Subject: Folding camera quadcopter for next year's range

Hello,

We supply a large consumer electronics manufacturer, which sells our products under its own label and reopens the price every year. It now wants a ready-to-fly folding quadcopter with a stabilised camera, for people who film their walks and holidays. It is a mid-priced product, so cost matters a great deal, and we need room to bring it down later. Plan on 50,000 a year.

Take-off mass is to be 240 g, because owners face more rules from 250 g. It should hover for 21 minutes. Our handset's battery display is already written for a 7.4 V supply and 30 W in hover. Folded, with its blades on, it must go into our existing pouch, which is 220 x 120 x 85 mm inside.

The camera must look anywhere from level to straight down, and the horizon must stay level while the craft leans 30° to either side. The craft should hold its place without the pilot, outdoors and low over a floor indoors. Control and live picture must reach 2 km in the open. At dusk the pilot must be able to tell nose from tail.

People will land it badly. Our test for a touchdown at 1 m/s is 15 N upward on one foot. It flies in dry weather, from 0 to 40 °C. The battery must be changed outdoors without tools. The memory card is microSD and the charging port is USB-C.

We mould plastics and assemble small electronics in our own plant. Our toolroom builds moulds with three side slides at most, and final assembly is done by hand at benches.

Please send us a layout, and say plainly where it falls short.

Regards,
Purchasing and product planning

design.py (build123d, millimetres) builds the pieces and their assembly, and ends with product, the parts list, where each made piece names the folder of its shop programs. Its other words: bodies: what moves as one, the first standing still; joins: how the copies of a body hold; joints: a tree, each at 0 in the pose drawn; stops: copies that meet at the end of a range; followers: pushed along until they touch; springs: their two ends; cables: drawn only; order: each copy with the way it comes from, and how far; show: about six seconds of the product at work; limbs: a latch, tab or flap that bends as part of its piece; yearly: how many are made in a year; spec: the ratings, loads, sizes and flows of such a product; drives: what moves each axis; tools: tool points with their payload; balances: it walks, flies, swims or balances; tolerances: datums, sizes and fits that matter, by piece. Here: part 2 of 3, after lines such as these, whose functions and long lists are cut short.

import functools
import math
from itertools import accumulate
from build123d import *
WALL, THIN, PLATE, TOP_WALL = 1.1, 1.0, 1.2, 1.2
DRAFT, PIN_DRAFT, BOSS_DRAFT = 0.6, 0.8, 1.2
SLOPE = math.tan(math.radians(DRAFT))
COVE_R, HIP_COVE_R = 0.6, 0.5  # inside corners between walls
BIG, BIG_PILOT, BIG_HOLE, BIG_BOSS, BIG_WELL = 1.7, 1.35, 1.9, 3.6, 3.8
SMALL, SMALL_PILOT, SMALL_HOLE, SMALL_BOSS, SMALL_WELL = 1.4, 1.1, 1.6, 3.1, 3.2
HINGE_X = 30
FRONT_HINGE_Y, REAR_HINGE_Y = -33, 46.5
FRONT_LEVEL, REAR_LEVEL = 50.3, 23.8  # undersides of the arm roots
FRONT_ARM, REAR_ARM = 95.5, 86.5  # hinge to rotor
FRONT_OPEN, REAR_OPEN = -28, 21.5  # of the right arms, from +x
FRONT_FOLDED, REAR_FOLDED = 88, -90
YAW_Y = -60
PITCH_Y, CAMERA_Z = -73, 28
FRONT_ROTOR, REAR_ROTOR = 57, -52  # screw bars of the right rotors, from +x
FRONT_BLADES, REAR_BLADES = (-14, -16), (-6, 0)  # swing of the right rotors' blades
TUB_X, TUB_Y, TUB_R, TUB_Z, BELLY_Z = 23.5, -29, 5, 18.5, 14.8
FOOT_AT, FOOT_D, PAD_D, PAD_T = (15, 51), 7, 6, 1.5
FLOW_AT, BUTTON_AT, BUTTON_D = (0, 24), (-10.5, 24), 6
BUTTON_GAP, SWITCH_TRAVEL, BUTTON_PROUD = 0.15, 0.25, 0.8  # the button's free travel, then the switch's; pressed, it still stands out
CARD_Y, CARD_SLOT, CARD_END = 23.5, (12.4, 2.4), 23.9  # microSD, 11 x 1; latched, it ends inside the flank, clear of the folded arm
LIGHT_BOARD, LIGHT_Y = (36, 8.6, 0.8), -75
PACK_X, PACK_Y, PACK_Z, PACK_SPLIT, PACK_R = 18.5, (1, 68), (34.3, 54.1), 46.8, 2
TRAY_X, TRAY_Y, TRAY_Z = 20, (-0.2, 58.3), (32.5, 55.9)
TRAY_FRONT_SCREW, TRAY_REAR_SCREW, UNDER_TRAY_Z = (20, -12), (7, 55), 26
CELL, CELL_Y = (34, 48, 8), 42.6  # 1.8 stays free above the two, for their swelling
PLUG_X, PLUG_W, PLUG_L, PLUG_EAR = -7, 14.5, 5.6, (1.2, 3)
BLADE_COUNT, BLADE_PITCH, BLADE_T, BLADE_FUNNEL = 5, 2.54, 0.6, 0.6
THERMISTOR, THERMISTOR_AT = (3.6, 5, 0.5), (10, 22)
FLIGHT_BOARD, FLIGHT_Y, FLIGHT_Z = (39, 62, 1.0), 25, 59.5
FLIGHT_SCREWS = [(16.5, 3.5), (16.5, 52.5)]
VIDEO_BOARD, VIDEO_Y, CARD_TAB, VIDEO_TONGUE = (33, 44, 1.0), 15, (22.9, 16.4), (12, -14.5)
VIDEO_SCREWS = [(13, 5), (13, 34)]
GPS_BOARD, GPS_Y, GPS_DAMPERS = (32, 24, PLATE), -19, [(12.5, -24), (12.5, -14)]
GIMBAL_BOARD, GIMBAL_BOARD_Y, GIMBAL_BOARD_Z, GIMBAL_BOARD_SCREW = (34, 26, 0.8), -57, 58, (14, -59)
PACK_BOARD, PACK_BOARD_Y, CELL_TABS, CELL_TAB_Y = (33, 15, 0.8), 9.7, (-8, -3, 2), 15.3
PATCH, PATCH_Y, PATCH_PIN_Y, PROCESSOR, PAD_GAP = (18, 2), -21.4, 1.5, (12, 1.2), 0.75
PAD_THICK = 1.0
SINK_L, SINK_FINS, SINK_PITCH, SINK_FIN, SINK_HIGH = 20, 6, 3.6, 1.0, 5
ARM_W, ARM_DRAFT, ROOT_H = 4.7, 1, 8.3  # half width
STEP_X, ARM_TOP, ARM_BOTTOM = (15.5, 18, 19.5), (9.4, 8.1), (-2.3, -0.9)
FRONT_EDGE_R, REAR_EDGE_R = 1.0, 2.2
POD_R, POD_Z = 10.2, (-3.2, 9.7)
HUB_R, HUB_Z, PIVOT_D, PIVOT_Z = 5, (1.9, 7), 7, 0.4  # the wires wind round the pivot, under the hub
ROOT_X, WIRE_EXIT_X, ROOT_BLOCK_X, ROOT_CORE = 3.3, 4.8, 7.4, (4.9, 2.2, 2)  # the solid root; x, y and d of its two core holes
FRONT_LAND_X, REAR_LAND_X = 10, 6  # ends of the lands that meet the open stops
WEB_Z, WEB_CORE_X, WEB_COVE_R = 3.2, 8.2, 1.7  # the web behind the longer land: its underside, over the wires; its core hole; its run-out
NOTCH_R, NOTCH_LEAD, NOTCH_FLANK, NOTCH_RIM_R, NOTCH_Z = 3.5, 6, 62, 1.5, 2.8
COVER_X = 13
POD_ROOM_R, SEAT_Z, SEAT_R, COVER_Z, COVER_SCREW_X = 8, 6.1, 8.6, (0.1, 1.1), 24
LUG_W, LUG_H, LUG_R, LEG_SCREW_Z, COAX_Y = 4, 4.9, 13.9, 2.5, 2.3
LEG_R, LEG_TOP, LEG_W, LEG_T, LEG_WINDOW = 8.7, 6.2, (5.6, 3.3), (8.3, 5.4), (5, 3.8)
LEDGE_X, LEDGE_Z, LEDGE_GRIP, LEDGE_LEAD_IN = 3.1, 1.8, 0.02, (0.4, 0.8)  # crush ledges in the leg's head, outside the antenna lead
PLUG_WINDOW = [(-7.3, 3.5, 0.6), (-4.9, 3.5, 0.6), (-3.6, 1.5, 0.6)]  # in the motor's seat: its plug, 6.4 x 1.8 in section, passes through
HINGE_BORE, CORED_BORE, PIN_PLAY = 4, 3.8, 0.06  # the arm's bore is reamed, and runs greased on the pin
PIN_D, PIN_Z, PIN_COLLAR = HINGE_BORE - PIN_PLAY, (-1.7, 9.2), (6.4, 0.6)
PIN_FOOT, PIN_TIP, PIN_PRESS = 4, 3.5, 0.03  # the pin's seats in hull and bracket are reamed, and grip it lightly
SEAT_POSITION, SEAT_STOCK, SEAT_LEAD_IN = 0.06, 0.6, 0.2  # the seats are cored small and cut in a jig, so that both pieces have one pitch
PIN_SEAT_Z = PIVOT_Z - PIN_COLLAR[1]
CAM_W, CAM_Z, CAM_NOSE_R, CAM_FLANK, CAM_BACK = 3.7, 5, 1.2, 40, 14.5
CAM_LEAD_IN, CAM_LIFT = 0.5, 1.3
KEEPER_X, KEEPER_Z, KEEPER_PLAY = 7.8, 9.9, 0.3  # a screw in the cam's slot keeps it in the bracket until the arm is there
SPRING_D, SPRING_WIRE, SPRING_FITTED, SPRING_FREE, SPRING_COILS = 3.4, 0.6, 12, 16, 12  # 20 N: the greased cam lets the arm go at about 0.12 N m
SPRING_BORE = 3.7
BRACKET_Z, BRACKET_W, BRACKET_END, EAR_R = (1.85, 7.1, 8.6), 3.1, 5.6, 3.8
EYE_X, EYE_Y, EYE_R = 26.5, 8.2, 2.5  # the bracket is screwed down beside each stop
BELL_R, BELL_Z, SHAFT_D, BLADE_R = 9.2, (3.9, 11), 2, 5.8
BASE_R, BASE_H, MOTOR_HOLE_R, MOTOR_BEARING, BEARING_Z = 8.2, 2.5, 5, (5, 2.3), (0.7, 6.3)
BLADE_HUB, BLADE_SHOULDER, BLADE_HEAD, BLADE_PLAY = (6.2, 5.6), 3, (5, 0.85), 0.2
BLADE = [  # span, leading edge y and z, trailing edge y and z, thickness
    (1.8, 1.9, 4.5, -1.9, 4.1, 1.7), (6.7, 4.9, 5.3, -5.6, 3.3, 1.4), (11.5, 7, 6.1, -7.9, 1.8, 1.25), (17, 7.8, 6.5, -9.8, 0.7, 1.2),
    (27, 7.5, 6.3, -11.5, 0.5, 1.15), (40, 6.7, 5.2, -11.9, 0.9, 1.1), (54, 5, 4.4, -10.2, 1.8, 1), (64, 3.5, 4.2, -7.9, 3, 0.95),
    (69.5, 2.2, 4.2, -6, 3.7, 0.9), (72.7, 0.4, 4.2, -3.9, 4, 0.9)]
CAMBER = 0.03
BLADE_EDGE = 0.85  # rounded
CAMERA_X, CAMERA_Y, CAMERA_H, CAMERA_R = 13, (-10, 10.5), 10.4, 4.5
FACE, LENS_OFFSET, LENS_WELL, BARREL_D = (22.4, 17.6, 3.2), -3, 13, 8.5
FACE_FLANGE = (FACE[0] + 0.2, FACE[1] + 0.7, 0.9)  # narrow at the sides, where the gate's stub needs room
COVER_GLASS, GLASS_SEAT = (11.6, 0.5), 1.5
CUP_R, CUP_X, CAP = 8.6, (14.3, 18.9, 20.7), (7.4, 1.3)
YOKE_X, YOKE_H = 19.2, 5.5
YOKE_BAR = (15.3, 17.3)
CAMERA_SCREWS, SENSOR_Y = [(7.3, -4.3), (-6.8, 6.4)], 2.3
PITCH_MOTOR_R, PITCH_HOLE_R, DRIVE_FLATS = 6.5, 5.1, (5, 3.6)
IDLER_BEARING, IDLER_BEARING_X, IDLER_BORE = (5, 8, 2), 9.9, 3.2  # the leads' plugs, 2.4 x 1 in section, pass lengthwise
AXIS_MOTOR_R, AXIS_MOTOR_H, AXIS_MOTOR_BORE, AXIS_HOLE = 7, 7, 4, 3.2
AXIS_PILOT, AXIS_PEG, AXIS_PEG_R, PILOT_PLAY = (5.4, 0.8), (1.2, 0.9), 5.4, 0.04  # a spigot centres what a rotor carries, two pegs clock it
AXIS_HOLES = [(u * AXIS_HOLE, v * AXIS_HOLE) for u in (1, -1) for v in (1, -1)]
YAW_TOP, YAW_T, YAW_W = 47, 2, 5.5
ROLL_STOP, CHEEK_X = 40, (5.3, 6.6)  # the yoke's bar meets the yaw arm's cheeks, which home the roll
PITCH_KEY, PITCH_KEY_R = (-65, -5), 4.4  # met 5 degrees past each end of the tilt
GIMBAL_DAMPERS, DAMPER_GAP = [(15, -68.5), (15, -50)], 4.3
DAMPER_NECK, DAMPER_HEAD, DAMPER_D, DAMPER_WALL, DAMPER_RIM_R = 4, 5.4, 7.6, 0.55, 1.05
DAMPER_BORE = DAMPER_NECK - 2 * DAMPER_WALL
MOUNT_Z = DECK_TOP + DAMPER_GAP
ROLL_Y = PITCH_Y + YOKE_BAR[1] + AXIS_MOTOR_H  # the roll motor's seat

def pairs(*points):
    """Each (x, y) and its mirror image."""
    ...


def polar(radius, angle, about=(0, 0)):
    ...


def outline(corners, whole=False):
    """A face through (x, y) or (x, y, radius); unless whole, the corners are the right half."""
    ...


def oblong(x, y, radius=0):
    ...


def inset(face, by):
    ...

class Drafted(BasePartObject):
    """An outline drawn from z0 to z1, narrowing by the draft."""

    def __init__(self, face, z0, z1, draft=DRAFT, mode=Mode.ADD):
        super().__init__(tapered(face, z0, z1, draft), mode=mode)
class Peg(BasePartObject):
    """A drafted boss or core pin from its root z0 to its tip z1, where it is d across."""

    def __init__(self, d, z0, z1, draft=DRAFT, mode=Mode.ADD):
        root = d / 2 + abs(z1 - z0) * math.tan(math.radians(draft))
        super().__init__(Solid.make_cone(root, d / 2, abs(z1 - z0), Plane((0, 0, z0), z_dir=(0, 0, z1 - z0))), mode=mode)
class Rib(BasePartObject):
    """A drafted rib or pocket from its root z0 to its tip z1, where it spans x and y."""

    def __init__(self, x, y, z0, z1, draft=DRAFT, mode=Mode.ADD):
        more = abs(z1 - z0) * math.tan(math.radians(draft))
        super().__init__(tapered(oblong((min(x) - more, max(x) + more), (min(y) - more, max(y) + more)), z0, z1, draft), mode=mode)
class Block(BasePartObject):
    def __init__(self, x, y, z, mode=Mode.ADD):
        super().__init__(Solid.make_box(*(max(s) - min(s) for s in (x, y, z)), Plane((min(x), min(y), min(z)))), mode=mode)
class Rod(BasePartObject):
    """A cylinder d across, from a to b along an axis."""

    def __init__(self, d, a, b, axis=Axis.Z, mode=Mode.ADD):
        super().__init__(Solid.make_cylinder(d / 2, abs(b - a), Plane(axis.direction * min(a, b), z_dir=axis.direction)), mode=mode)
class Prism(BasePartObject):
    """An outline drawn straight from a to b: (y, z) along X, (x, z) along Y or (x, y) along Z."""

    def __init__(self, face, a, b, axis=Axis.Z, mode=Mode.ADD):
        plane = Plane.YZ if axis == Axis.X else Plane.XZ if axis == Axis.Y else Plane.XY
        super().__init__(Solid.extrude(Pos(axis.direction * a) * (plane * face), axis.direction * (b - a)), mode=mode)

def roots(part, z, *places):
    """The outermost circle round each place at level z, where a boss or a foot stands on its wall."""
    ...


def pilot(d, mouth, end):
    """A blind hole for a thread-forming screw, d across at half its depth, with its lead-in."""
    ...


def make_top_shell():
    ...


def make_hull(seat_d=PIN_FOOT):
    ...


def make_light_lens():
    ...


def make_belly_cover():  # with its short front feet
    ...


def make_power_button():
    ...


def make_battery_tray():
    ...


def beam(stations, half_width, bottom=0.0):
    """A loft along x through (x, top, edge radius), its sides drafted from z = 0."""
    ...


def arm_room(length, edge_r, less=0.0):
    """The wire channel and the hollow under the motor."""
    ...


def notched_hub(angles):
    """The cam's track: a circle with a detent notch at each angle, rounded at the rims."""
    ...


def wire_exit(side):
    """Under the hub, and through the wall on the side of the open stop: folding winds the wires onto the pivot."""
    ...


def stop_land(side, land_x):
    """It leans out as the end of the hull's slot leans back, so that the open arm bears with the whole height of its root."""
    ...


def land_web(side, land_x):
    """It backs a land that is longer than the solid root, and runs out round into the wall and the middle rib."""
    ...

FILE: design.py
@functools.cache
def arm(length, edge_r, opened, folded, land_x, lug, bore=HINGE_BORE):
    """A right arm: hub, stepped beam and motor pod."""
    lead, stop_side = math.copysign(NOTCH_LEAD, folded - opened), math.copysign(1, opened - folded)
    with BuildPart() as keel:
        Drafted(oblong((10, length), (-ARM_W, ARM_W)), 0, -3, ARM_DRAFT)
        Prism(outline([(STEP_X[0], 0), (STEP_X[1], ARM_BOTTOM[0]), (length - 6, ARM_BOTTOM[1]), (length - 6, 0)], whole=True), -6, 6, Axis.Y, Mode.INTERSECT)
    with BuildPart() as pod:
        with BuildSketch(Plane.XZ):
            add(outline([(0, POD_Z[0]), (POD_R - 0.1, POD_Z[0], 1.7), (POD_R, 0), (POD_R - 0.2, POD_Z[1], 0.6), (0, POD_Z[1])], whole=True))
        revolve()
    with BuildPart() as part:
        add(beam([(ROOT_X, ROOT_H, 0.6), (STEP_X[1], ROOT_H, 0.6), (STEP_X[2], ARM_TOP[0], edge_r), (length - 6, ARM_TOP[1], edge_r)], ARM_W))
        add([keel.part, Pos(length, 0) * pod.part, stop_land(stop_side, land_x)])
        Block((-1, HUB_R + 0.6), (-6, 6), (HUB_Z[1], 12), mode=Mode.SUBTRACT)  # under the bracket's ear
        Rod(2 * HUB_R, HUB_Z[0], NOTCH_Z)
        Drafted(notched_hub((180 - opened + lead, 180 - folded - lead)), NOTCH_Z, HUB_Z[1])
        if lug:
            Rib((length + POD_ROOM_R, length + LUG_R - 0.05), (-LUG_W, LUG_W), 0, LUG_H)
        add(arm_room(length, edge_r), mode=Mode.SUBTRACT)
        add(wire_exit(stop_side), mode=Mode.SUBTRACT)
        # pivot, and the web that carries a landing into it
        Peg(PIVOT_D, HUB_Z[0] + 0.1, PIVOT_Z)
        for x, y in ((0, PIVOT_D / 2 - 0.1), (ROOT_X + 0.1, ARM_W - THIN / 2)):
            Rib((x, ROOT_BLOCK_X), (0, -stop_side * y), HUB_Z[0] + 0.1, PIVOT_Z)
        Rib((HUB_R + 1, COVER_SCREW_X), (-THIN / 2, THIN / 2), ROOT_H - THIN / 2, COVER_Z[1])
        Rib((STEP_X[2] - THIN / 2, COVER_SCREW_X), (-THIN / 2, THIN / 2), ARM_TOP[0] - 0.7, ROOT_H - THIN)
        Rib((PIVOT_D / 2 - 0.5, COVER_X - 0.3), (-THIN / 2, THIN / 2), HUB_Z[0] + 0.1, PIVOT_Z)
        if land_x > ROOT_BLOCK_X:
            add(land_web(stop_side, land_x))
            with Locations((WEB_CORE_X, stop_side * ROOT_CORE[1])):
                Peg(ROOT_CORE[2], -1, ROOT_H - WALL, PIN_DRAFT, Mode.SUBTRACT)
        with Locations(*((ROOT_CORE[0], side * ROOT_CORE[1]) for side in (1, -1))):
            Peg(ROOT_CORE[2], -1, HUB_Z[1] - 1.8, PIN_DRAFT, Mode.SUBTRACT)
        Rod(bore, -1, 12, mode=Mode.SUBTRACT)
        Peg(HINGE_BORE - 0.4, PIVOT_Z, PIVOT_Z + 0.5, 45, mode=Mode.SUBTRACT)
        with Locations((COVER_SCREW_X, 0)):
            Peg(SMALL_BOSS, ARM_TOP[0] - 0.7, COVER_Z[1], BOSS_DRAFT)
            pilot(SMALL_PILOT, COVER_Z[1], COVER_Z[1] + 4)
        with Locations((length, 0)):
            Peg(2 * SEAT_R, POD_Z[1] + 1, SEAT_Z, mode=Mode.SUBTRACT)
            with PolarLocations(MOTOR_HOLE_R, 3):
                Peg(4.4, SEAT_Z - 0.5, COVER_Z[1], BOSS_DRAFT)
                Rib((0, POD_ROOM_R - MOTOR_HOLE_R + 0.4), (-1.2, 1.2), SEAT_Z - 0.5, COVER_Z[1], BOSS_DRAFT)
                Peg(2.2, 0, SEAT_Z, PIN_DRAFT, Mode.SUBTRACT)
            Rod(3.6, 0, SEAT_Z, mode=Mode.SUBTRACT)
            Prism(outline([*PLUG_WINDOW, *((x, -y, r) for x, y, r in reversed(PLUG_WINDOW))], whole=True), SEAT_Z - PLATE - 1, SEAT_Z, mode=Mode.SUBTRACT)  # motor leads and their plug
            if lug:
                with Locations((0, 0, LEG_SCREW_Z)):
                    Rod(BIG_PILOT, LUG_R - 4.5, LUG_R + 1, Axis.X, Mode.SUBTRACT)
                Rib((POD_ROOM_R - 1.5, LUG_R + 1), (COAX_Y - 0.55, COAX_Y + 0.55), -4, LEG_SCREW_Z + 0.4, mode=Mode.SUBTRACT)  # antenna lead
    return part.part


FRONT, REAR = (FRONT_ARM, FRONT_EDGE_R, FRONT_OPEN, FRONT_FOLDED, FRONT_LAND_X, True), (REAR_ARM, REAR_EDGE_R, REAR_OPEN, REAR_FOLDED, REAR_LAND_X, False)


def mirrored(shape):
    with BuildPart() as part:
        add(mirror(shape, Plane.XZ, mode=Mode.PRIVATE))
    return part.part


def make_front_right_arm():
    return arm(*FRONT)


def make_front_left_arm():
    return mirrored(arm(*FRONT))


def make_rear_right_arm():
    return arm(*REAR)


def make_rear_left_arm():
    return mirrored(arm(*REAR))


def wire_cover(length):
    with BuildPart() as cover:
        with BuildSketch(Plane.XY.offset(COVER_Z[0])):
            add(oblong((COVER_X, length), (THIN + 0.15 - ARM_W, ARM_W - THIN - 0.15), 1))
            with Locations((length, 0)):
                Circle(POD_ROOM_R - 0.1)
                with PolarLocations(MOTOR_HOLE_R, 3):
                    Circle(1.1, mode=Mode.SUBTRACT)
                Circle(1.5, mode=Mode.SUBTRACT)  # cooling air
            with Locations((COVER_SCREW_X, 0)):
                Circle(SMALL_HOLE / 2, mode=Mode.SUBTRACT)
        extrude(amount=COVER_Z[1] - COVER_Z[0])
    return cover.part


def make_front_wire_cover():
    return wire_cover(FRONT_ARM)


def make_rear_wire_cover():
    return wire_cover(REAR_ARM)


def leg_plan(wall=0.0):
    return outline([(LEG_W[1] - wall, wall - FRONT_LEVEL, 1.5 - wall), (LEG_W[0] - wall, LEG_TOP - 6), (LEG_W[0] - wall, LEG_TOP - wall, 1.5 - wall)])


def leg_skin(wall=0.0):
    """The leg with y up and z outward from its inner side; with wall, the channel inside."""
    with BuildPart() as skin:
        Drafted(inset(leg_plan(wall), -bool(wall) * math.tan(math.radians(1))), -bool(wall), LEG_T[0] + 1, 1)
        side = [(-FRONT_LEVEL - 1, -2), (LEG_TOP + 1, -2), (LEG_TOP + 1, LEG_T[0] - 3.2 - 1.4 * wall), (LEG_TOP - 2.2 - 0.4 * wall, LEG_T[0] - wall), (-FRONT_LEVEL - 1, LEG_T[1] - wall)]
        Prism(outline(side, whole=True), -8, 8, Axis.X, Mode.INTERSECT)
        for way in (1, -1):  # bevels down the outer edges
            bevel = [Wire.make_polygon([(way * (w - 1.5 - 0.4 * wall - 1), y, t - wall + 1), (way * (w - wall + 1), y, t - 1.4 - 0.4 * wall - 1), (way * (w + 1), y, t + 1)]) for y, w, t in ((-FRONT_LEVEL - 1, LEG_W[1] - 0.05, LEG_T[1]), (LEG_TOP + 1, LEG_W[0] + 0.35, LEG_T[0] + 0.2))]
            add(Solid.make_loft(bevel, ruled=True), mode=Mode.SUBTRACT)
    return skin.part


def pod_saddle():
    with BuildPart() as saddle:
        with Locations((0, 0, -LEG_R)):
            Rod(2 * POD_R + 0.2, POD_Z[0] - 0.1, LEG_TOP + 1, Axis.Y)
    return saddle.part


def lug_ledges():
    """They grip the corners of the arm's lug from above and below, so that the leg can't turn on its screw."""
    flare, ramp = LEDGE_LEAD_IN
    under = [(LEDGE_GRIP - flare, LEDGE_Z), (LEDGE_GRIP, LEDGE_Z + ramp), (LEDGE_GRIP, LUG_R - LEG_R)]
    with BuildPart() as ledges:
        for side in (1, -1):
            Rib((side * LEDGE_X, side * LEG_W[0]), (LEDGE_GRIP - THIN, LEG_TOP), LEG_T[0], LEDGE_Z)
        Prism(outline([*under, *((LUG_H - y, z) for y, z in reversed(under))], whole=True), -6, 6, Axis.X, Mode.SUBTRACT)
    return ledges.solids()


def make_leg():
    seat = LUG_R - LEG_R
    with BuildPart() as room:
        add(leg_skin(THIN))
        add(lug_ledges(), mode=Mode.SUBTRACT)
        Block((-6, 6), (LEG_SCREW_Z - LEG_WINDOW[1] / 2 - THIN, LEG_TOP), (seat, LEG_T[0]), mode=Mode.SUBTRACT)
        for y in (-16, -38):  # the antenna rests on these
            Rib((-6, 6), (y - 0.5, y + 0.5), LEG_T[0], 0.9, mode=Mode.SUBTRACT)
    with BuildPart() as leg:
        add(leg_skin())
        add(room.part, mode=Mode.SUBTRACT)
        add(pod_saddle(), mode=Mode.SUBTRACT)
        with Locations((0, LEG_SCREW_Z)):
            Drafted(oblong((-LEG_WINDOW[0] / 2, LEG_WINDOW[0] / 2), (-LEG_WINDOW[1] / 2, LEG_WINDOW[1] / 2), 1.2), LEG_T[0] + 0.1, seat + WALL, 2, mode=Mode.SUBTRACT)
            Rod(BIG_HOLE, 0, LEG_T[0], mode=Mode.SUBTRACT)
    return leg.part


def cam_pocket(side, reach):
    """The square bore for a spring and its cam, drafted toward the hinge."""
    start = HINGE_X - CAM_BACK - SPRING_FITTED
    with BuildPart() as pocket:
        for x in (start, reach):
            with BuildSketch(Plane.YZ.offset(side * x)):
                with Locations((0, CAM_Z)):
                    RectangleRounded(*[SPRING_BORE + 2 * (x - start) * SLOPE] * 2, COVE_R)
        loft(ruled=True)
    return pocket.part


def make_hinge_bracket(seat_d=PIN_TIP):
    low, under, top = BRACKET_Z
    closed = HINGE_X - CAM_BACK - SPRING_FITTED - PLATE
    with BuildPart() as bracket:
        with BuildSketch(Plane.XY.offset(under)):
            SlotCenterToCenter(2 * HINGE_X, 2 * EAR_R)
            with Locations(*pairs((EYE_X, -EYE_Y))):
                Circle(EYE_R)
            for side in (1, -1):  # gussets
                corners = [(0, 0), (0, 0.5 - BRACKET_W), polar(EYE_R - 0.1, 255, (EYE_X, -EYE_Y)), polar(EYE_R - 0.1, -25, (EYE_X, -EYE_Y)), polar(EAR_R - 0.2, -25, (HINGE_X, 0))]
                add(outline([(side * x, y) for x, y in corners], whole=True))
        extrude(amount=top - under)
        for side in (1, -1):
            Rib((side * closed, side * (HINGE_X - BRACKET_END - 0.06)), (-BRACKET_W, BRACKET_W), under, low)
        fillet([edge for edge in bracket.edges() if abs(edge.center().Z - under) < 0.01 and abs(edge.center().Y) < BRACKET_W + 0.1 and abs(edge.center().X) < HINGE_X / 2], THIN / 2)
        Rib((-closed - 0.3, closed + 0.3), (-0.5, 0.5), under, under - 3)
        with Locations(*pairs((EYE_X, -EYE_Y))):
            Rod(BIG_HOLE, under, top, mode=Mode.SUBTRACT)
        with Locations(*pairs((HINGE_X, 0))):
            Rod(seat_d, under, top, mode=Mode.SUBTRACT)
            Peg(seat_d, under, under + SEAT_LEAD_IN, 45, mode=Mode.SUBTRACT)
        with Locations(*pairs((HINGE_X - KEEPER_X, 0))):
            Peg(SMALL_BOSS, top - 0.1, KEEPER_Z)
            pilot(SMALL_PILOT, KEEPER_Z, under - 0.5)
        add([cam_pocket(side, HINGE_X - BRACKET_END + 0.5) for side in (1, -1)], mode=Mode.SUBTRACT)
    return bracket.part


def make_detent_cam():
    """About the hinge's axis, its nose on the flank of a notch; bevelled, so that it rides into the notch from above."""
    lead, ramp, half = math.radians(NOTCH_LEAD), math.radians(NOTCH_FLANK), math.radians(CAM_FLANK)
    nose = (NOTCH_R * math.sin(ramp) + CAM_NOSE_R) / math.sin(ramp - lead)
    apex = nose - CAM_NOSE_R / math.sin(half)
    with BuildPart() as cam:
        flank = apex + CAM_W / 2 / math.tan(half)
        Prism(outline([(-apex, 0, CAM_NOSE_R), (-flank, CAM_W / 2), (-CAM_BACK, CAM_W / 2), (-CAM_BACK, -CAM_W / 2), (-flank, -CAM_W / 2)], whole=True), -CAM_W / 2, CAM_W / 2)
        chamfer([edge for edge in cam.edges() if edge.center().X > 0.1 - CAM_BACK and abs(edge.center().Z) > CAM_W / 4], CAM_LEAD_IN)
        Rod(SPRING_D - 2 * SPRING_WIRE - 0.2, -CAM_BACK - 2, -CAM_BACK, Axis.X)
        chamfer(cam.edges().group_by(Axis.X)[0], 0.3)
        with BuildSketch():
            with Locations(((CAM_LIFT - KEEPER_PLAY) / 2 - KEEPER_X, 0)):
                SlotOverall(SMALL + CAM_LIFT + KEEPER_PLAY, SMALL + 0.3)
        extrude(amount=CAM_W, both=True, mode=Mode.SUBTRACT)
    return cam.part


def make_detent_spring():
    with BuildPart() as spring:
        with BuildSketch():
            Circle(SPRING_D / 2)
            Circle(SPRING_D / 2 - SPRING_WIRE, mode=Mode.SUBTRACT)
        extrude(amount=SPRING_FITTED)
    return spring.part


FOOT_R, TIP_R = (PIN_FOOT + PIN_PRESS) / 2, (PIN_TIP + PIN_PRESS) / 2
PIN_PROFILE = [(0, PIN_Z[0]), (FOOT_R - 0.2, PIN_Z[0]), (FOOT_R, PIN_Z[0] + 0.2), (FOOT_R, PIN_SEAT_Z), (PIN_COLLAR[0] / 2, PIN_SEAT_Z), (PIN_COLLAR[0] / 2, PIVOT_Z),
               (PIN_D / 2, PIVOT_Z), (PIN_D / 2, HUB_Z[1] - 0.1), (TIP_R, BRACKET_Z[1]), (TIP_R, PIN_Z[1] - 0.6), (TIP_R - 0.6, PIN_Z[1]), (0, PIN_Z[1])]


def turned(profile):
    """A solid of revolution about z from (radius, z)."""
    with BuildPart() as part:
        with BuildSketch(Plane.XZ):
            add(outline(profile, whole=True))
        revolve()
    return part.part


def make_hinge_pin():
    """It stands in the hull before arm and bracket come; its collar keeps it in, and is the arm's thrust washer."""
    return turned(PIN_PROFILE)


# ---------------------------------------------------------------- rotors

def camber_line(station, t):
    """The point of a blade's middle surface at t of the chord, from the leading edge."""
    x, y0, z0, y1, z1, _ = station
    return Vector(x, y0 + (y1 - y0) * t, z0 + (z1 - z0) * t + 4 * CAMBER * (y0 - y1) * t * (1 - t))


@functools.cache
def blade():
    """The blade of a rotor that turns anticlockwise, seen from above."""
    chord = ((0, 0), (0.08, 0.6), (0.3, 1), (0.65, 0.85), (1, 0))  # share of the chord, share of the thickness
    with BuildPart() as part:
        sections = []
        for station in BLADE:
            nose = BLADE_EDGE / 3 / (station[1] - station[3])
            upper, lower = ([camber_line(station, nose + t * (1 - 2 * nose)) + Vector(0, 0, way * (BLADE_EDGE + (station[5] - BLADE_EDGE) * full) / 2) for t, full in chord] for way in (1, -1))
            back, face = (Edge.make_spline(side, parameters=[t for t, _ in chord]) for side in (upper, lower))
            sections.append(Face(Wire([back, Edge.make_spline([upper[-1], camber_line(station, 1), lower[-1]]), face, Edge.make_spline([lower[0], camber_line(station, 0), upper[0]])])))
        loft(sections)
        radius, high = BLADE_HUB[0] / 2, BLADE_HUB[1]
        add(turned([(0, 0), (radius - 0.1, 0), (radius, high / 2), (radius, high + 0.4), (0, high + 0.4)]))
        Rod(BLADE_HEAD[0] + 0.2, high, high + 2, mode=Mode.SUBTRACT)
        Rod(BLADE_SHOULDER + 0.2, 0, high, mode=Mode.SUBTRACT)
        Peg(BLADE_SHOULDER + 0.2, high, high - 0.3, 45, mode=Mode.SUBTRACT)
    return part.part


def make_anticlockwise_blade():
    return blade()


def make_clockwise_blade():
    return mirrored(blade())


def cross_recess(span, top, deep):
    for turn in (0, 90):
        with Locations(Rot(0, 0, turn)):
            Prism(outline([(span / 5, top - deep), (span / 2, top)]), -span / 9, span / 9, Axis.Y, Mode.SUBTRACT)


def make_blade_screw():
    neck = BLADE_HUB[1] + BLADE_PLAY
    head, top = BLADE_HEAD[0] / 2, neck + BLADE_HEAD[1]
    with BuildPart() as screw:
        add(turned([(0, -2), (0.8, -2), (1, -1.8), (1, 0), (BLADE_SHOULDER / 2, 0), (BLADE_SHOULDER / 2, neck), (head, neck), (head, top, 0.4), (0, top)]))
        cross_recess(2.4, top, 1.1)
    return screw.part


def make_motor_base():
    with BuildPart() as base:
        Rod(2 * BASE_R, 0, BASE_H)
        with PolarLocations(BASE_R - 0.6, 3, 60):
            Rod(7.4, 0, BASE_H, mode=Mode.SUBTRACT)
        Rod(MOTOR_BEARING[0] + 1.4, 0, BEARING_Z[1] + MOTOR_BEARING[1])
        Rod(MOTOR_BEARING[0] - 1, 0, BELL_Z[1], mode=Mode.SUBTRACT)
        Rod(MOTOR_BEARING[0], 0, BEARING_Z[0] + MOTOR_BEARING[1], mode=Mode.SUBTRACT)
        Rod(MOTOR_BEARING[0], BEARING_Z[1], BELL_Z[1], mode=Mode.SUBTRACT)
        with PolarLocations(MOTOR_HOLE_R, 3):
            Rod(2, 0, BASE_H, mode=Mode.SUBTRACT)
    return base.part


def make_motor_stator():
    """Nine wound teeth, 15 across and 3 high."""
    with BuildPart() as stator:
        Rod(15, 4.6, 7.6)
        Rod(14, 4.6, 7.6, mode=Mode.SUBTRACT)
        with PolarLocations(7.2, 9, 20):
            Block((-1, 1), (-0.4, 0.4), (4, 8), mode=Mode.SUBTRACT)
        Rod(8, 4.6, 7.6)
        with PolarLocations(0, 9):
            Block((3.5, 7.2), (-0.6, 0.6), (4.6, 7.6))
            Prism(oblong((-1.35, 1.35), (3.7, 8.1), 0.5), 4.1, 6.7, Axis.X)
        Rod(MOTOR_BEARING[0] + 1.4, 0, BELL_Z[1], mode=Mode.SUBTRACT)
    return stator.part


def make_motor_bell():
    low, top = BELL_Z
    with BuildPart() as bell:
        add(turned([(BELL_R - 0.7, low), (BELL_R, low), (BELL_R, top - 0.8), (BELL_R - 0.7, top), (0, top), (0, top - 1.3), (BELL_R - 0.7, top - 1.3)]))
        with BuildSketch(Plane.XY.offset(top)) as windows:
            Circle(BELL_R - 1.6)
            Rectangle(2 * BELL_R, 3.8, mode=Mode.SUBTRACT)
            Rectangle(1.8, 2 * BELL_R, mode=Mode.SUBTRACT)
            fillet(windows.vertices(), 0.8)
        extrude(amount=-1.3, mode=Mode.SUBTRACT)
        with PolarLocations(0, 12):
            Block((7.7, BELL_R - 0.6), (-1.5, 1.5), (4.3, 7.9))  # magnets
        Rod(SHAFT_D, -0.3, top)
        Rod(SHAFT_D + 1, 0.3, BEARING_Z[0] - 0.05)  # shaft clip
        Rod(SHAFT_D + 0.8, BEARING_Z[1] + MOTOR_BEARING[1], top)
        with Locations(*pairs((BLADE_R, 0))):
            Rod(3.6, top - 2.1, top)
            Rod(2, top - 2.1, top, mode=Mode.SUBTRACT)
    return bell.part


def ring(bore, outside, width):
    with BuildPart() as part:
        with BuildSketch():
            Circle(outside / 2)
            Circle(bore / 2, mode=Mode.SUBTRACT)
        extrude(amount=width)
    return part.part


def make_motor_bearing():
    return ring(SHAFT_D + 0.04, *MOTOR_BEARING)

# ---------------------------------------------------------------- gimbal

def make_damper():
    """A flat hollow ball of silicone, 30 Shore A, between two grooved ends. At 0.18 N/mm each, the gimbal bounces at 27 Hz and the satellite board at 56."""
    neck, head, bore, gap, lip = DAMPER_NECK / 2, DAMPER_HEAD / 2, DAMPER_BORE / 2, DAMPER_GAP / 2, 0.5
    rim, shoulder = DAMPER_D / 2 - DAMPER_RIM_R, DAMPER_RIM_R + 0.2
    end = [(rim, DAMPER_RIM_R), (neck, shoulder), (neck, gap - lip - 0.15), (head, gap - lip), (head, gap), (neck, gap), (neck, gap + PLATE), (head, gap + PLATE), (head, gap + PLATE + 0.5),
           (neck, gap + PLATE + 1.1), (bore, gap + PLATE + 1.1), (bore, shoulder - DAMPER_WALL + 0.15), (rim, DAMPER_RIM_R - DAMPER_WALL)]
    with BuildPart() as damper:
        with BuildSketch(Plane.XZ):
            with BuildLine():
                for way in (1, -1):
                    Polyline([(r, way * z) for r, z in end])
                for r in (DAMPER_RIM_R, DAMPER_RIM_R - DAMPER_WALL):
                    ThreePointArc((rim, r), (rim + r, 0), (rim, -r))
            make_face()
        revolve()
    return damper.part


def make_mount_plate():
    (x, front), (_, rear) = GIMBAL_DAMPERS
    with BuildPart() as plate:
        with BuildSketch(Plane.XY.offset(MOUNT_Z)):
            add(outline([(x - 7, front + 1.5, 2), (x - 5, front - 3.5, 2), (x + 3.5, front - 3.5, 3.2), (x + 3.5, rear + 3.5, 3.2), (x - 5, rear + 3.5, 2), (x - 7, rear - 2, 2)]))
            with Locations(*pairs(*GIMBAL_DAMPERS)):
                Circle(DAMPER_NECK / 2, mode=Mode.SUBTRACT)
            with Locations((0, YAW_Y)):
                Circle(AXIS_MOTOR_BORE / 2 + 0.3, mode=Mode.SUBTRACT)
                with GridLocations(2 * AXIS_HOLE, 2 * AXIS_HOLE, 2, 2):
                    Circle(SMALL_HOLE / 2, mode=Mode.SUBTRACT)
        extrude(amount=PLATE)
        with Locations(*((x, YAW_Y + y) for x, y in AXIS_HOLES)):
            Rod(2.9, MOUNT_Z + THIN, MOUNT_Z + PLATE, mode=Mode.SUBTRACT)
        with Locations(*pairs(GIMBAL_BOARD_SCREW)):
            Peg(SMALL_BOSS, MOUNT_Z + 0.5, GIMBAL_BOARD_Z)
            pilot(SMALL_PILOT, GIMBAL_BOARD_Z, MOUNT_Z)
    return plate.part


def make_yaw_arm():
    under, back = YAW_TOP - YAW_T, ROLL_Y + YAW_T
    with BuildPart() as hanger:
        drop = YAW_TOP - CAMERA_Z + AXIS_MOTOR_R
        Prism(outline([(YAW_W + 1.2, CAMERA_Z - AXIS_MOTOR_R + 0.3, 6.4), (YAW_W + 1.2 + drop * SLOPE, YAW_TOP)]), ROLL_Y, back + 1, Axis.Y)
        Prism(outline([(ROLL_Y - 5, YAW_TOP), (back + drop * SLOPE, YAW_TOP, 2), (back + drop * SLOPE, under - 0.2), (back + drop * SLOPE - 0.15, CAMERA_Z + AXIS_MOTOR_R + 1), (back, CAMERA_Z + AXIS_MOTOR_R), (back, CAMERA_Z - 10), (ROLL_Y - 5, CAMERA_Z - 10)], whole=True), -9, 9, Axis.X, Mode.INTERSECT)
    with BuildPart() as yaw:
        add(hanger.part)
        with BuildSketch(Plane.XY.offset(under)):
            with Locations((0, YAW_Y)):
                Circle(AXIS_MOTOR_R)
            add(oblong((-YAW_W - 1.2, YAW_W + 1.2), (YAW_Y, ROLL_Y + 0.2)))
        extrude(amount=YAW_T)
        lean = math.radians(ROLL_STOP)
        stop = CAMERA_Z + (YOKE_H + CHEEK_X[1] * math.sin(lean)) / math.cos(lean)
        for side in (1, -1):
            Rib((side * CHEEK_X[0], side * CHEEK_X[1]), (PITCH_Y + YOKE_BAR[0], ROLL_Y + 0.1), under + 0.1, stop)
        with Locations(*pairs((AXIS_PEG_R, YAW_Y))):
            Peg(AXIS_PEG[0], YAW_TOP, YAW_TOP + AXIS_PEG[1])
        with Locations((0, YAW_Y)):
            with GridLocations(2 * AXIS_HOLE, 2 * AXIS_HOLE, 2, 2):
                Rod(SMALL_HOLE, under, YAW_TOP, mode=Mode.SUBTRACT)
            Rod(AXIS_PILOT[0] + PILOT_PLAY, under, YAW_TOP, mode=Mode.SUBTRACT)
        with Locations((0, 0, CAMERA_Z)):
            Rod(AXIS_MOTOR_BORE + 0.6, ROLL_Y, back + 1, Axis.Y, Mode.SUBTRACT)
            with Locations(*((u * AXIS_HOLE, 0, v * AXIS_HOLE) for u in (1, -1) for v in (1, -1))):
                Rod(SMALL_HOLE, ROLL_Y, back + 1, Axis.Y, Mode.SUBTRACT)
    return yaw.part


def yoke_room(less=0.0):
    """The cup and the leads' channel in a yoke half, which has z along the pitch axis and x upright, down in the right half and up in the left."""
    mouth, floor, _ = CUP_X
    with BuildPart() as room:
        Rib((1.1 - YOKE_H - less, YOKE_H - 1.1 + less), (0, YOKE_BAR[0] - 0.2 + less), mouth - 1, YOKE_X - 1.3 + less)
        fillet([edge for edge in room.edges() if edge.center().Z > mouth], COVE_R)
        for d, z0, z1 in ((2 * (CUP_R - 1.4 + less), mouth - 1, floor + less), (CAP[0] - 2.2 + less, floor, floor + 1.8 + less)):
            Peg(d, z0, z1)
            fillet(roots(room, z1, (0, 0)), THIN / 2)
    return room.part


def make_yoke_half():
    mouth, floor, end = CUP_X
    with BuildPart() as limb:
        Drafted(oblong((-YOKE_H, YOKE_H), (0, YOKE_BAR[1] + 1)), mouth, YOKE_X)
        Prism(outline([(-1, mouth), (YOKE_BAR[1], mouth), (YOKE_BAR[1], YOKE_X, 3), (-1, YOKE_X)], whole=True), -8, 8, Axis.X, Mode.INTERSECT)
    with BuildPart() as yoke:
        add(turned([(0, mouth), (CUP_R, mouth), (CUP_R - 0.1, end, 1.2), (CAP[0] / 2, end), (CAP[0] / 2 - 0.2, end + CAP[1], 0.6), (0, end + CAP[1])]))
        add(limb.part)
        with BuildPart() as bar:
            Drafted(oblong((-YOKE_H, YOKE_H), (YOKE_BAR[0] - 0.15, YOKE_BAR[1] + 1)), mouth, 0)  # the halves butt
            Block((-8, 8), (0, YOKE_BAR[1]), (0, mouth), mode=Mode.INTERSECT)
        add(yoke_room(), mode=Mode.SUBTRACT)
        for side in (1, -1):
            with Locations((side * PITCH_HOLE_R, 0)):
                Rod(SMALL_HOLE, mouth, end, mode=Mode.SUBTRACT)
                Rod(2.8, end - 0.8, end + 2, mode=Mode.SUBTRACT)
            with Locations((side * AXIS_HOLE, 0, AXIS_HOLE)):
                Rod(SMALL_HOLE, YOKE_BAR[0] - 1, YOKE_BAR[1], Axis.Y, Mode.SUBTRACT)
        Rod(AXIS_PILOT[0] + PILOT_PLAY, YOKE_BAR[0] - 1, YOKE_BAR[1], Axis.Y, Mode.SUBTRACT)
        with Locations((0, 0, AXIS_PEG_R)):
            Rod(AXIS_PEG[0], YOKE_BAR[1], YOKE_BAR[1] + AXIS_PEG[1], Axis.Y)
    return yoke.part


def make_idler():
    """The hollow trunnion in the left cup, with z along the pitch axis; its key stops the camera on the lower half's rim."""
    floor, bore, way, disc = CUP_X[1], IDLER_BEARING[0], IDLER_BORE / 2, CUP_R - 1.6
    shoulder = IDLER_BEARING_X + IDLER_BEARING[2]
    with BuildPart() as idler:
        add(turned([(way, IDLER_BEARING_X - 0.3), (bore / 2 - 0.2, IDLER_BEARING_X - 0.3), (bore / 2 + 0.02, IDLER_BEARING_X + 0.1), (bore / 2 + 0.02, shoulder), (bore / 2 + 0.35, shoulder),
                    (bore / 2 + 0.4, CUP_X[0] - 0.2), (disc, CUP_X[0] - 0.2), (disc, CUP_X[0] + 1), (way + 0.8, CUP_X[0] + 1), (way + 0.1, CUP_X[0] + 0.2)]))
        with PolarLocations(disc - 0.25, 3, 30):
            Rod(1, CUP_X[0] - 0.2, CUP_X[0] + 1)  # three crush ribs centre the disc in the cup
        first, last = PITCH_KEY
        Prism(outline([polar(bore / 2, first), *(polar(PITCH_KEY_R, angle) for angle in (first, (first + last) / 2, last)), polar(bore / 2, last)], whole=True), shoulder + 0.3, CUP_X[0])
        with Locations(*pairs((PITCH_HOLE_R, 0))):
            Peg(SMALL_BOSS, CUP_X[0] + 0.5, floor)
            pilot(SMALL_PILOT, floor, floor - 3.7)
    return idler.part


def camera_skin(wall=0.0, way=1):
    """The upper or lower half of the camera; with wall, the room inside."""
    lean, thick = math.tan(math.radians(PIN_DRAFT)), wall * PLATE / THIN  # the sides and the back are thicker
    x, high, (front, back), low = CAMERA_X - thick, CAMERA_H - wall, CAMERA_Y, -bool(wall)
    with BuildPart() as skin:
        Prism(outline([(x - low * lean, way * low), (x - high * lean, way * high, CAMERA_R - wall)]), front - 1, back + 1, Axis.Y)
        side = [(front + wall + low * lean, way * low), (back - thick - low * lean, way * low), (back - thick - (high + 0.01) * lean, way * (high + 0.01), 3.2 - wall), (front + wall + (high + 0.01) * lean, way * (high + 0.01), 1.15 - wall)]
        Prism(outline(side, whole=True), -15, 15, Axis.X, Mode.INTERSECT)
    return skin.part


def trunnion_hole(way):
    """The upper half leaves room for the idler's key."""
    return 2 * PITCH_KEY_R + 0.4 if way > 0 else IDLER_BEARING[1] - 1.2


def camera_half(way):
    outer, seat = IDLER_BEARING[1], (-IDLER_BEARING_X - IDLER_BEARING[2], -IDLER_BEARING_X)
    with BuildPart() as half:
        add(camera_skin(0, way))
        add(camera_skin(THIN, way), mode=Mode.SUBTRACT)
        with BuildPart(mode=Mode.PRIVATE) as inner:
            Rib((-CAMERA_X, seat[1] + 1.2), (-outer / 2 - THIN, outer / 2 + THIN), way * CAMERA_H, 0)  # bearing block
            for y in (SENSOR_Y - 1.15, SENSOR_Y + 1.15):  # slot for the sensor board
                Rib((LENS_OFFSET + 1, LENS_OFFSET + 4), (y, y + 1), way * CAMERA_H, way * 6.4)
            Block((LENS_OFFSET + 1, LENS_OFFSET + 4), (SENSOR_Y - 0.5, SENSOR_Y + 1.5), (way * 7.6, way * CAMERA_H))
            with Locations(*CAMERA_SCREWS):
                Peg(SMALL_BOSS if way > 0 else SMALL_WELL + 2 * THIN, way * CAMERA_H, 0)
            with Locations(CAMERA_SCREWS[1]):
                Rib((-1.4 + 0.4 * way, 1.4 - 0.4 * way), (0, 5), way * CAMERA_H, 0)
        add(inner.part & camera_skin(THIN / 2, way))
        Prism(oblong((-FACE[0] / 2, FACE[0] / 2), (-FACE[1] / 2, FACE[1] / 2), FACE[2]), CAMERA_Y[0] - 1, CAMERA_Y[0] + THIN + 0.3, Axis.Y, Mode.SUBTRACT)
        Rod(outer, seat[0], seat[1] + 0.2, Axis.X, Mode.SUBTRACT)  # the groove keeps the bearing on its trunnion
        Rod(outer - 1.2, seat[1], seat[1] + 1.5, Axis.X, Mode.SUBTRACT)
        Rod(trunnion_hole(way), -CAMERA_X - 1, seat[0], Axis.X, Mode.SUBTRACT)
        Block((CAMERA_X - 2, CAMERA_X + 1), (-DRIVE_FLATS[0] / 2, DRIVE_FLATS[0] / 2), (-DRIVE_FLATS[1] / 2, DRIVE_FLATS[1] / 2), mode=Mode.SUBTRACT)
        with Locations(*CAMERA_SCREWS):
            if way > 0:
                pilot(SMALL_PILOT, 0, 4.5)
            else:
                Peg(SMALL_WELL, -CAMERA_H - 1, -WALL, mode=Mode.SUBTRACT)
                Rod(SMALL_HOLE, -2, 0, mode=Mode.SUBTRACT)
    return half.part


def make_camera_top():
    return camera_half(1)


def make_camera_bottom():
    return camera_half(-1)


def make_camera_face():
    """The front panel with its stepped lens well; z points back into the camera."""
    wide, high, radius = FACE
    with BuildPart() as face:
        with BuildSketch(Plane.XY.offset(0.3)):
            RectangleRounded(wide - 0.2, high - 0.2, radius - 0.1)
        extrude(amount=THIN)
        with BuildSketch(Plane.XY.offset(THIN + 0.2)):
            RectangleRounded(*FACE_FLANGE[:2], radius + 0.1)  # behind the case's rim
        extrude(amount=FACE_FLANGE[2])
        Prism(oblong((1 - wide / 2, wide / 2 - 1), (1 - high / 2, high / 2 - 1), radius - 1), THIN + 0.3, 3, mode=Mode.SUBTRACT)
        with Locations((LENS_OFFSET, 0)):
            well, barrel = LENS_WELL / 2, BARREL_D / 2
            add(turned([(0, 0.5), (well + 1, 0.5), (well + 1, 1.6), (barrel + 1.1, 3.8), (barrel + 1.1, 4.8), (0, 4.8)]))
            steps = [(well - 0.55 * k - d, 0.3 + 0.6 * (k + j)) for k in range(4) for d, j in ((0, 0), (0.1, 1))]
            add(turned([(0, 0), (well, 0), *steps, (barrel - 0.4, 2.7), (barrel - 0.4, 3.4), (barrel + 0.1, 3.4), (barrel + 0.1, 5), (0, 5)]), mode=Mode.SUBTRACT)
    return face.part


def make_camera_module():
    """Sensor board, M8 lens holder and lens; z points back from the camera's face."""
    board = SENSOR_Y - CAMERA_Y[0]
    with BuildPart() as module:
        add(turned([(0, 3), (BARREL_D / 2 - 0.8, 3), (BARREL_D / 2 - 0.8, 3.45), (BARREL_D / 2, 3.45), (BARREL_D / 2, board), (0, board)]))
        Block((-5, 5), (-5, 5), (board - 4, board))
        Block((-5.3, 6.5), (-7.5, 7.5), (board, board + 1))
    return module.part


def make_front_lens():
    with BuildPart() as lens:
        with BuildSketch(Plane.XZ):
            with BuildLine():
                RadiusArc((0, 2), (BARREL_D / 2 - 1, 3), -6)
                Polyline((BARREL_D / 2 - 1, 3), (0, 3), (0, 2))
            make_face()
        revolve()
    return lens.part


def make_cover_glass():
    with BuildPart() as glass:
        Rod(COVER_GLASS[0], 0, COVER_GLASS[1])
    return glass.part


def motor_stator(radius, base, high, bore, holes):
    """A gimbal motor's base with its tapped holes, bearing tube and nine coils."""
    with BuildPart() as stator:
        Rod(2 * radius, 0, base)
        Rod(bore + 3.4, 0, high)
        with PolarLocations(0, 9):
            Block((bore / 2 + 1.2, radius - 1.6), (-0.85, 0.85), (base + 0.5, high))
        Rod(bore + 1.06, 0, high, mode=Mode.SUBTRACT)
        with Locations(*holes):
            Rod(SMALL, 0, base, mode=Mode.SUBTRACT)
    return stator.part


def make_gimbal_stator():
    return motor_stator(AXIS_MOTOR_R, 1.8, AXIS_MOTOR_H - 2.1, AXIS_MOTOR_BORE, AXIS_HOLES)


def make_gimbal_rotor():
    r, top, bore = AXIS_MOTOR_R, AXIS_MOTOR_H, AXIS_MOTOR_BORE / 2
    with BuildPart() as rotor:
        add(turned([(bore, 0.2), (bore + 0.5, 0.2), (bore + 0.5, top - 1.9), (r - 1.3, top - 1.9), (r - 1.3, 2), (r, 2), (r, top - 0.4), (r - 0.4, top),
                    (AXIS_PILOT[0] / 2, top), (AXIS_PILOT[0] / 2, top + AXIS_PILOT[1] - 0.3), (AXIS_PILOT[0] / 2 - 0.3, top + AXIS_PILOT[1]), (bore, top + AXIS_PILOT[1])]))
        with Locations(*pairs((AXIS_PEG_R, 0))):
            Rod(AXIS_PEG[0] + PILOT_PLAY, top - 1.3, top, mode=Mode.SUBTRACT)
            Peg(AXIS_PEG[0] + PILOT_PLAY, top, top - 0.2, 45, mode=Mode.SUBTRACT)
        with Locations(*AXIS_HOLES):
            Rod(SMALL, top - 1.9, top, mode=Mode.SUBTRACT)
    return rotor.part


def make_pitch_stator():
    with BuildPart() as stator:
        add(motor_stator(PITCH_MOTOR_R, 1.6, 4.3, 1, pairs((PITCH_HOLE_R, 0))))
        Rod(CAP[0] - 2.2, -AXIS_PILOT[1], 0)  # centres it in the cup
        chamfer(stator.edges().group_by(Axis.Z)[0], 0.3)
    return stator.part


def make_pitch_rotor():
    r, top, inside = PITCH_MOTOR_R, CUP_X[1] - CAMERA_X - 0.4, CUP_X[1] - CAMERA_X + PLATE + 0.1
    with BuildPart() as rotor:
        add(turned([(0, 0.2), (1, 0.2), (1, top - 1), (r - 1.3, top - 1), (r - 1.3, 1.8), (r, 1.8), (r, top - 0.3), (r - 0.3, top), (0, top)]))
        Block((-DRIVE_FLATS[1] / 2, DRIVE_FLATS[1] / 2), (-DRIVE_FLATS[0] / 2, DRIVE_FLATS[0] / 2), (top, inside))  # the camera's halves close on these flats
        Rod(7, inside, inside + 0.7)
    return rotor.part


def make_bearing_inner_ring():
    return ring(IDLER_BEARING[0], 6.46, IDLER_BEARING[2])


def make_bearing_outer_ring():
    return ring(6.54, *IDLER_BEARING[1:])


# ---------------------------------------------------------------- boards, electrics and screws

def bare_board(size, holes=(), d=0.0, radius=1.5, shape=None):
    with BuildPart() as board:
        with BuildSketch():
            add(shape or oblong((-size[0] / 2, size[0] / 2), (-size[1] / 2, size[1] / 2), radius))
            if holes:
                with Locations(*holes):
                    Circle(d / 2, mode=Mode.SUBTRACT)
        extrude(amount=size[2])
    return board.part


FLIGHT_HOLES = pairs(*((x, y - FLIGHT_Y) for x, y in FLIGHT_SCREWS))
VIDEO_HOLES = pairs(*((x, y - VIDEO_Y) for x, y in VIDEO_SCREWS))
GPS_HOLES = pairs(*((x, y - GPS_Y) for x, y in GPS_DAMPERS))
GIMBAL_HOLES = pairs((GIMBAL_BOARD_SCREW[0], GIMBAL_BOARD_SCREW[1] - GIMBAL_BOARD_Y))
BOARD_HOLE = 1.7


def video_outline():
    """The video board lies face down, so that its card tab points to -x here."""
    x, y, near, far = VIDEO_BOARD[0] / 2, VIDEO_BOARD[1] / 2, CARD_Y - VIDEO_Y - CARD_TAB[1] / 2, CARD_Y - VIDEO_Y + CARD_TAB[1] / 2
    tongue, front = VIDEO_TONGUE[0], VIDEO_TONGUE[1] - VIDEO_Y
    return [(tongue, front, 1.5), (tongue, -y, 1), (x, -y, 1.5), (x, y, 1.5), (-x, y, 1.5), (-x, far, 1), (-CARD_TAB[0], far, 0.5), (-CARD_TAB[0], near, 0.5), (-x, near, 1), (-x, -y, 1.5), (-tongue, -y, 1), (-tongue, front, 1.5)]


def make_flight_board():
    return bare_board(FLIGHT_BOARD, FLIGHT_HOLES, BOARD_HOLE)


def make_video_board():
    return bare_board(VIDEO_BOARD, VIDEO_HOLES, BOARD_HOLE, shape=outline(video_outline(), whole=True))


def make_satellite_board():
    return bare_board(GPS_BOARD, GPS_HOLES, DAMPER_NECK)


def make_gimbal_board():
    return bare_board(GIMBAL_BOARD, GIMBAL_HOLES, BOARD_HOLE)


def make_light_board():
    return bare_board(LIGHT_BOARD, radius=0.8)


def make_pack_board():
    return bare_board(PACK_BOARD, radius=1)


def sink_section():
    """The extrusion's outline (x, z): two feet on the board, the base over the processor, and the fins."""
    x, under = VIDEO_SCREWS[0][0], PROCESSOR[1] + PAD_GAP
    top, fins = under + PLATE, []
    for k in reversed(range(SINK_FINS)):
        middle = (k - (SINK_FINS - 1) / 2) * SINK_PITCH
        fins += [(middle + SINK_FIN / 2, top), (middle + SINK_FIN / 2, top + SINK_HIGH - PLATE), (middle - SINK_FIN / 2, top + SINK_HIGH - PLATE), (middle - SINK_FIN / 2, top)]
    foot = [(x - 3.1, under), (x - 3.1, 0), (x + 2.4, 0), (x + 2.4, PLATE), (x - 1.9, PLATE), (x - 1.9, top)]
    return [*foot, *fins, *((-u, v) for u, v in reversed(foot))]


def make_heat_sink():
    with BuildPart() as sink:
        Prism(outline(sink_section(), whole=True), -SINK_L / 2, SINK_L / 2, Axis.Y)
        with Locations(*pairs((VIDEO_SCREWS[0][0], 0))):
            Rod(SMALL_HOLE, 0, PLATE, mode=Mode.SUBTRACT)
    return sink.part


def slab(wide, long, high, radius=0.0):
    with BuildPart() as part:
        extrude(oblong((-wide / 2, wide / 2), (-long / 2, long / 2), radius), amount=high)
    return part.part


def make_video_processor():
    return slab(PROCESSOR[0], PROCESSOR[0], PROCESSOR[1])


def make_thermal_pad():
    return slab(PROCESSOR[0], PROCESSOR[0], PAD_THICK, 0.5)


def make_patch_antenna():
    with BuildPart() as patch:
        extrude(oblong((-PATCH[0] / 2, PATCH[0] / 2), (-PATCH[0] / 2, PATCH[0] / 2), 1.5), amount=PATCH[1])
        with Locations((0, PATCH_PIN_Y)):
            Peg(1.2, PATCH[1], PATCH[1] + 0.4, 45)
    return patch.part


def make_flow_camera():
    with BuildPart() as camera:
        Block((-4, 4), (-4, 4), (0, 4.5))
        Rod(6, 4.5, 8.2)
        Peg(2, 8.2, 7.6, 55, mode=Mode.SUBTRACT)
    return camera.part


def make_switch_body():
    with BuildPart() as switch:
        Block((-2.6, 2.6), (-2.6, 2.6), (0, 1.5))
        Rod(2.7, 0.7, 1.5, mode=Mode.SUBTRACT)
    return switch.part


def make_switch_stem():
    with BuildPart() as stem:
        Rod(2.6, 0.7 + SWITCH_TRAVEL, 2.5)
    return stem.part


BLADE_XS = [(k - (BLADE_COUNT - 1) / 2) * BLADE_PITCH for k in range(BLADE_COUNT)]


def make_battery_plug():
    """Stands in the tray's cradle, under the flight board; its origin is the foot of its face."""
    with BuildPart() as plug:
        Block((-PLUG_W / 2, PLUG_W / 2), (-PLUG_L, 0), (0, FLIGHT_Z - PACK_SPLIT))
        Block((-PLUG_W / 2 - PLUG_EAR[0], PLUG_W / 2 + PLUG_EAR[0]), (-PLUG_L, PLUG_EAR[1] - PLUG_L), (0, TRAY_Z[1] - PACK_SPLIT))
        chamfer(plug.edges().group_by(Axis.Z)[0], 0.4)
        with BuildPart(mode=Mode.PRIVATE) as blade:
            Prism(outline([(0, 1), (5.4, 1), (6, 1.6), (6, 2.9), (5.4, 3.5), (0, 3.5)], whole=True), -BLADE_T, BLADE_T, Axis.X)
            Prism(outline([(BLADE_T / 2, 0), (BLADE_T / 2, 5.4), (0.1, 6)]), 0, 4, mode=Mode.INTERSECT)
        with Locations(*((x, 0) for x in BLADE_XS)):
            add(blade.part)
    return plug.part


def make_battery_socket():
    """Each slot opens in a funnel, which catches more than the pack's play in its tunnel."""
    slot = BLADE_T / 2 + 0.02
    with BuildPart() as socket:
        Block((-PLUG_W / 2, PLUG_W / 2), (0.5, 7.5), (0, 4.5))
        with Locations(*((x, 0) for x in BLADE_XS)):
            Prism(outline([(slot + BLADE_FUNNEL, 0.5), (slot, 1.5), (slot, 6.5)]), 0.7, 3.8, mode=Mode.SUBTRACT)
    return socket.part


def make_thermistor():
    return slab(*THERMISTOR, 1)


def make_cell():
    with BuildPart() as cell:
        Block((-CELL[0] / 2, CELL[0] / 2), (-CELL[1] / 2, CELL[1] / 2), (0, CELL[2]))
        fillet(cell.edges().filter_by(Axis.Y), 0.3 * CELL[2])
        fillet(cell.faces().sort_by(Axis.Y)[-1].edges(), 1)
    return cell.part


def make_leg_antenna():
    with BuildPart() as antenna:
        extrude(inset(outline([(LEG_W[1] + 0.1, 1.2 - FRONT_LEVEL), (LEG_W[0] - 0.2, POD_Z[0] - 1.5)]), THIN + 0.15), amount=0.8)
    return antenna.part


def make_rubber_pad():
    return turned([(0, 0), (0, -PAD_T), (PAD_D / 2 - 0.5, -PAD_T), (PAD_D / 2, 0)])


def pan_screw(d, length, head, high, point=0.0):
    tip = [(0.15, -length), (d / 2, point - length)] if point else [(0.38 * d, -length), (d / 2, 0.12 * d - length)]
    with BuildPart() as screw:
        add(turned([(0, -length), *tip, (d / 2, 0), (head / 2, 0), (head / 2, 0.5 * high), (0.33 * head, high), (0, high)]))
        cross_recess(0.55 * head, high, 0.7 * high)
    return screw.part


def make_through_screw():
    return pan_screw(BIG, 8, 3.2, 1.4, 0.8 * BIG)


def make_long_screw():
    return pan_screw(BIG, 6, 3.2, 1.4, 0.8 * BIG)


def make_short_screw():
    return pan_screw(BIG, 5, 3.2, 1.4, 0.8 * BIG)


def make_small_screw():
    return pan_screw(SMALL, 4, 2.7, 1.15, 0.8 * SMALL)


def make_small_long_screw():
    return pan_screw(SMALL, 5, 2.7, 1.15, 0.8 * SMALL)


def make_motor_screw():
    return pan_screw(2, 8, 4, 1.6)


def make_gimbal_screw():
    return pan_screw(SMALL, 2.5, 2.5, 0.7)


def make_long_gimbal_screw():
    return pan_screw(SMALL, 3.5, 2.5, 0.7)


# ---------------------------------------------------------------- places

def facing(origin, z_dir, x_dir):
    return Location(Plane(origin, x_dir, z_dir))


def upward(x, y, z):
    """The place of a screw that is driven up from below."""
    return Location((x, y, z), (180, 0, 0))


# front right, front left, rear right, rear left
CORNERS = [(side, *row) for row in ((FRONT_HINGE_Y, FRONT_LEVEL, FRONT_ARM, FRONT_OPEN, FRONT_FOLDED, FRONT_ROTOR, FRONT_BLADES),
                                    (REAR_HINGE_Y, REAR_LEVEL, REAR_ARM, REAR_OPEN, REAR_FOLDED, REAR_ROTOR, REAR_BLADES)) for side in (1, -1)]
HINGES = [Location((side * HINGE_X, y, level), (0, 0, 90 - side * 90)) for side, y, level, *_ in CORNERS]
ARMS = [hinge * Rot(0, 0, c[0] * c[4]) for hinge, c in zip(HINGES, CORNERS)]
PODS = [place * Pos(c[3], 0, 0) for place, c in zip(ARMS, CORNERS)]
MOTORS = [pod * Pos(0, 0, SEAT_Z) for pod in PODS]
BELLS = [motor * Rot(0, 0, c[0] * (c[6] - c[4])) for motor, c in zip(MOTORS, CORNERS)]
PIVOTS = [[bell * Rot(0, 0, 180 * k) * Pos(BLADE_R, 0, BELL_Z[1]) for k in (0, 1)] for bell in BELLS]
BLADES = [[pivot * Rot(0, 0, c[0] * swing) for pivot, swing in zip(two, c[7])] for two, c in zip(PIVOTS, CORNERS)]
LEGS = [pod * facing((LEG_R, 0, 0), (1, 0, 0), (0, 1, 0)) for pod in PODS[:2]]
BRACKETS = [Pos(0, FRONT_HINGE_Y, FRONT_LEVEL), Location((0, REAR_HINGE_Y, REAR_LEVEL), (0, 0, 180))]
CAMERA = Pos(0, PITCH_Y, CAMERA_Z)
CUPS = [CAMERA * facing((0, 0, 0), (side, 0, 0), (0, 0, -side)) for side in (1, -1)]
PITCH_MOTOR = CUPS[0] * Location((0, 0, CUP_X[1]), (180, 0, 0))
ROLL_MOTOR = facing((0, ROLL_Y, CAMERA_Z), (0, -1, 0), (1, 0, 0))
YAW_MOTOR = Location((0, YAW_Y, MOUNT_Z), (180, 0, 0))
FRONT_PANEL = CAMERA * facing((0, CAMERA_Y[0], 0), (0, 1, 0), (1, 0, 0))
VIDEO_FACE_Z, GPS_Z, PLUG_Y = UNDER_TRAY_Z - VIDEO_BOARD[2], TRAY_Z[1] + DAMPER_GAP, PACK_Y[0] - 0.4
CELL_TOP = PACK_Z[0] + THIN + 2 * CELL[2]


def face_down(x, y, below=0.0):
    """On the video board's lower face."""
    return Location((x, y, VIDEO_FACE_Z - below), (0, 180, 0))


if __name__ == "__main__":
    front_cover, rear_cover, leg, antenna = make_front_wire_cover(), make_rear_wire_cover(), make_leg(), make_leg_antenna()
    bracket, cam, spring, pin = make_hinge_bracket(), make_detent_cam(), make_detent_spring(), make_hinge_pin()
    base, stator, bell, bearing = make_motor_base(), make_motor_stator(), make_motor_bell(), make_motor_bearing()
    clockwise, anticlockwise, blade_screw = make_clockwise_blade(), make_anticlockwise_blade(), make_blade_screw()
    damper, yoke, gimbal_stator, gimbal_rotor, cell, pad = make_damper(), make_yoke_half(), make_gimbal_stator(), make_gimbal_rotor(), make_cell(), make_rubber_pad()
    long_screw, short_screw, small_screw, small_long_screw = make_long_screw(), make_short_screw(), make_small_screw(), make_small_long_screw()
    through_screw, motor_screw, gimbal_screw, long_gimbal_screw = make_through_screw(), make_motor_screw(), make_gimbal_screw(), make_long_gimbal_screw()
    assembly = Compound(children=[
        Location() * make_hull(),  # Hull-1
        Location() * make_top_shell(),  # Top shell-1
        Location() * make_light_lens(),  # Light lens-1
        Location() * make_belly_cover(),  # Belly cover-1
        *[Pos(x, y, PAD_T) * pad for x, y in pairs(FOOT_AT)],  # Rubber pad
        Pos(*BUTTON_AT, BELLY_Z) * make_power_button(),  # Power button-1
        Location() * make_battery_tray(),  # Battery tray-1
        *[place * bracket for place in BRACKETS],  # Hinge bracket
        *[hinge * pin for hinge in HINGES],  # Hinge pin
        *[hinge * Pos(0, 0, CAM_Z) * cam for hinge in HINGES],  # Detent cam
        *[hinge * Location((-CAM_BACK, 0, CAM_Z), (0, -90, 0)) * spring for hinge in HINGES],  # Detent spring
        ARMS[0] * make_front_right_arm(),  # Front right arm-1
        ARMS[1] * make_front_left_arm(),  # Front left arm-1
        ARMS[2] * make_rear_right_arm(),  # Rear right arm-1
        ARMS[3] * make_rear_left_arm(),  # Rear left arm-1
        *[place * front_cover for place in ARMS[:2]],  # Front wire cover
        *[place * rear_cover for place in ARMS[2:]],  # Rear wire cover
        *[place * leg for place in LEGS],  # Leg
        *[place * Pos(0, 0, 0.1) * antenna for place in LEGS],  # Leg antenna
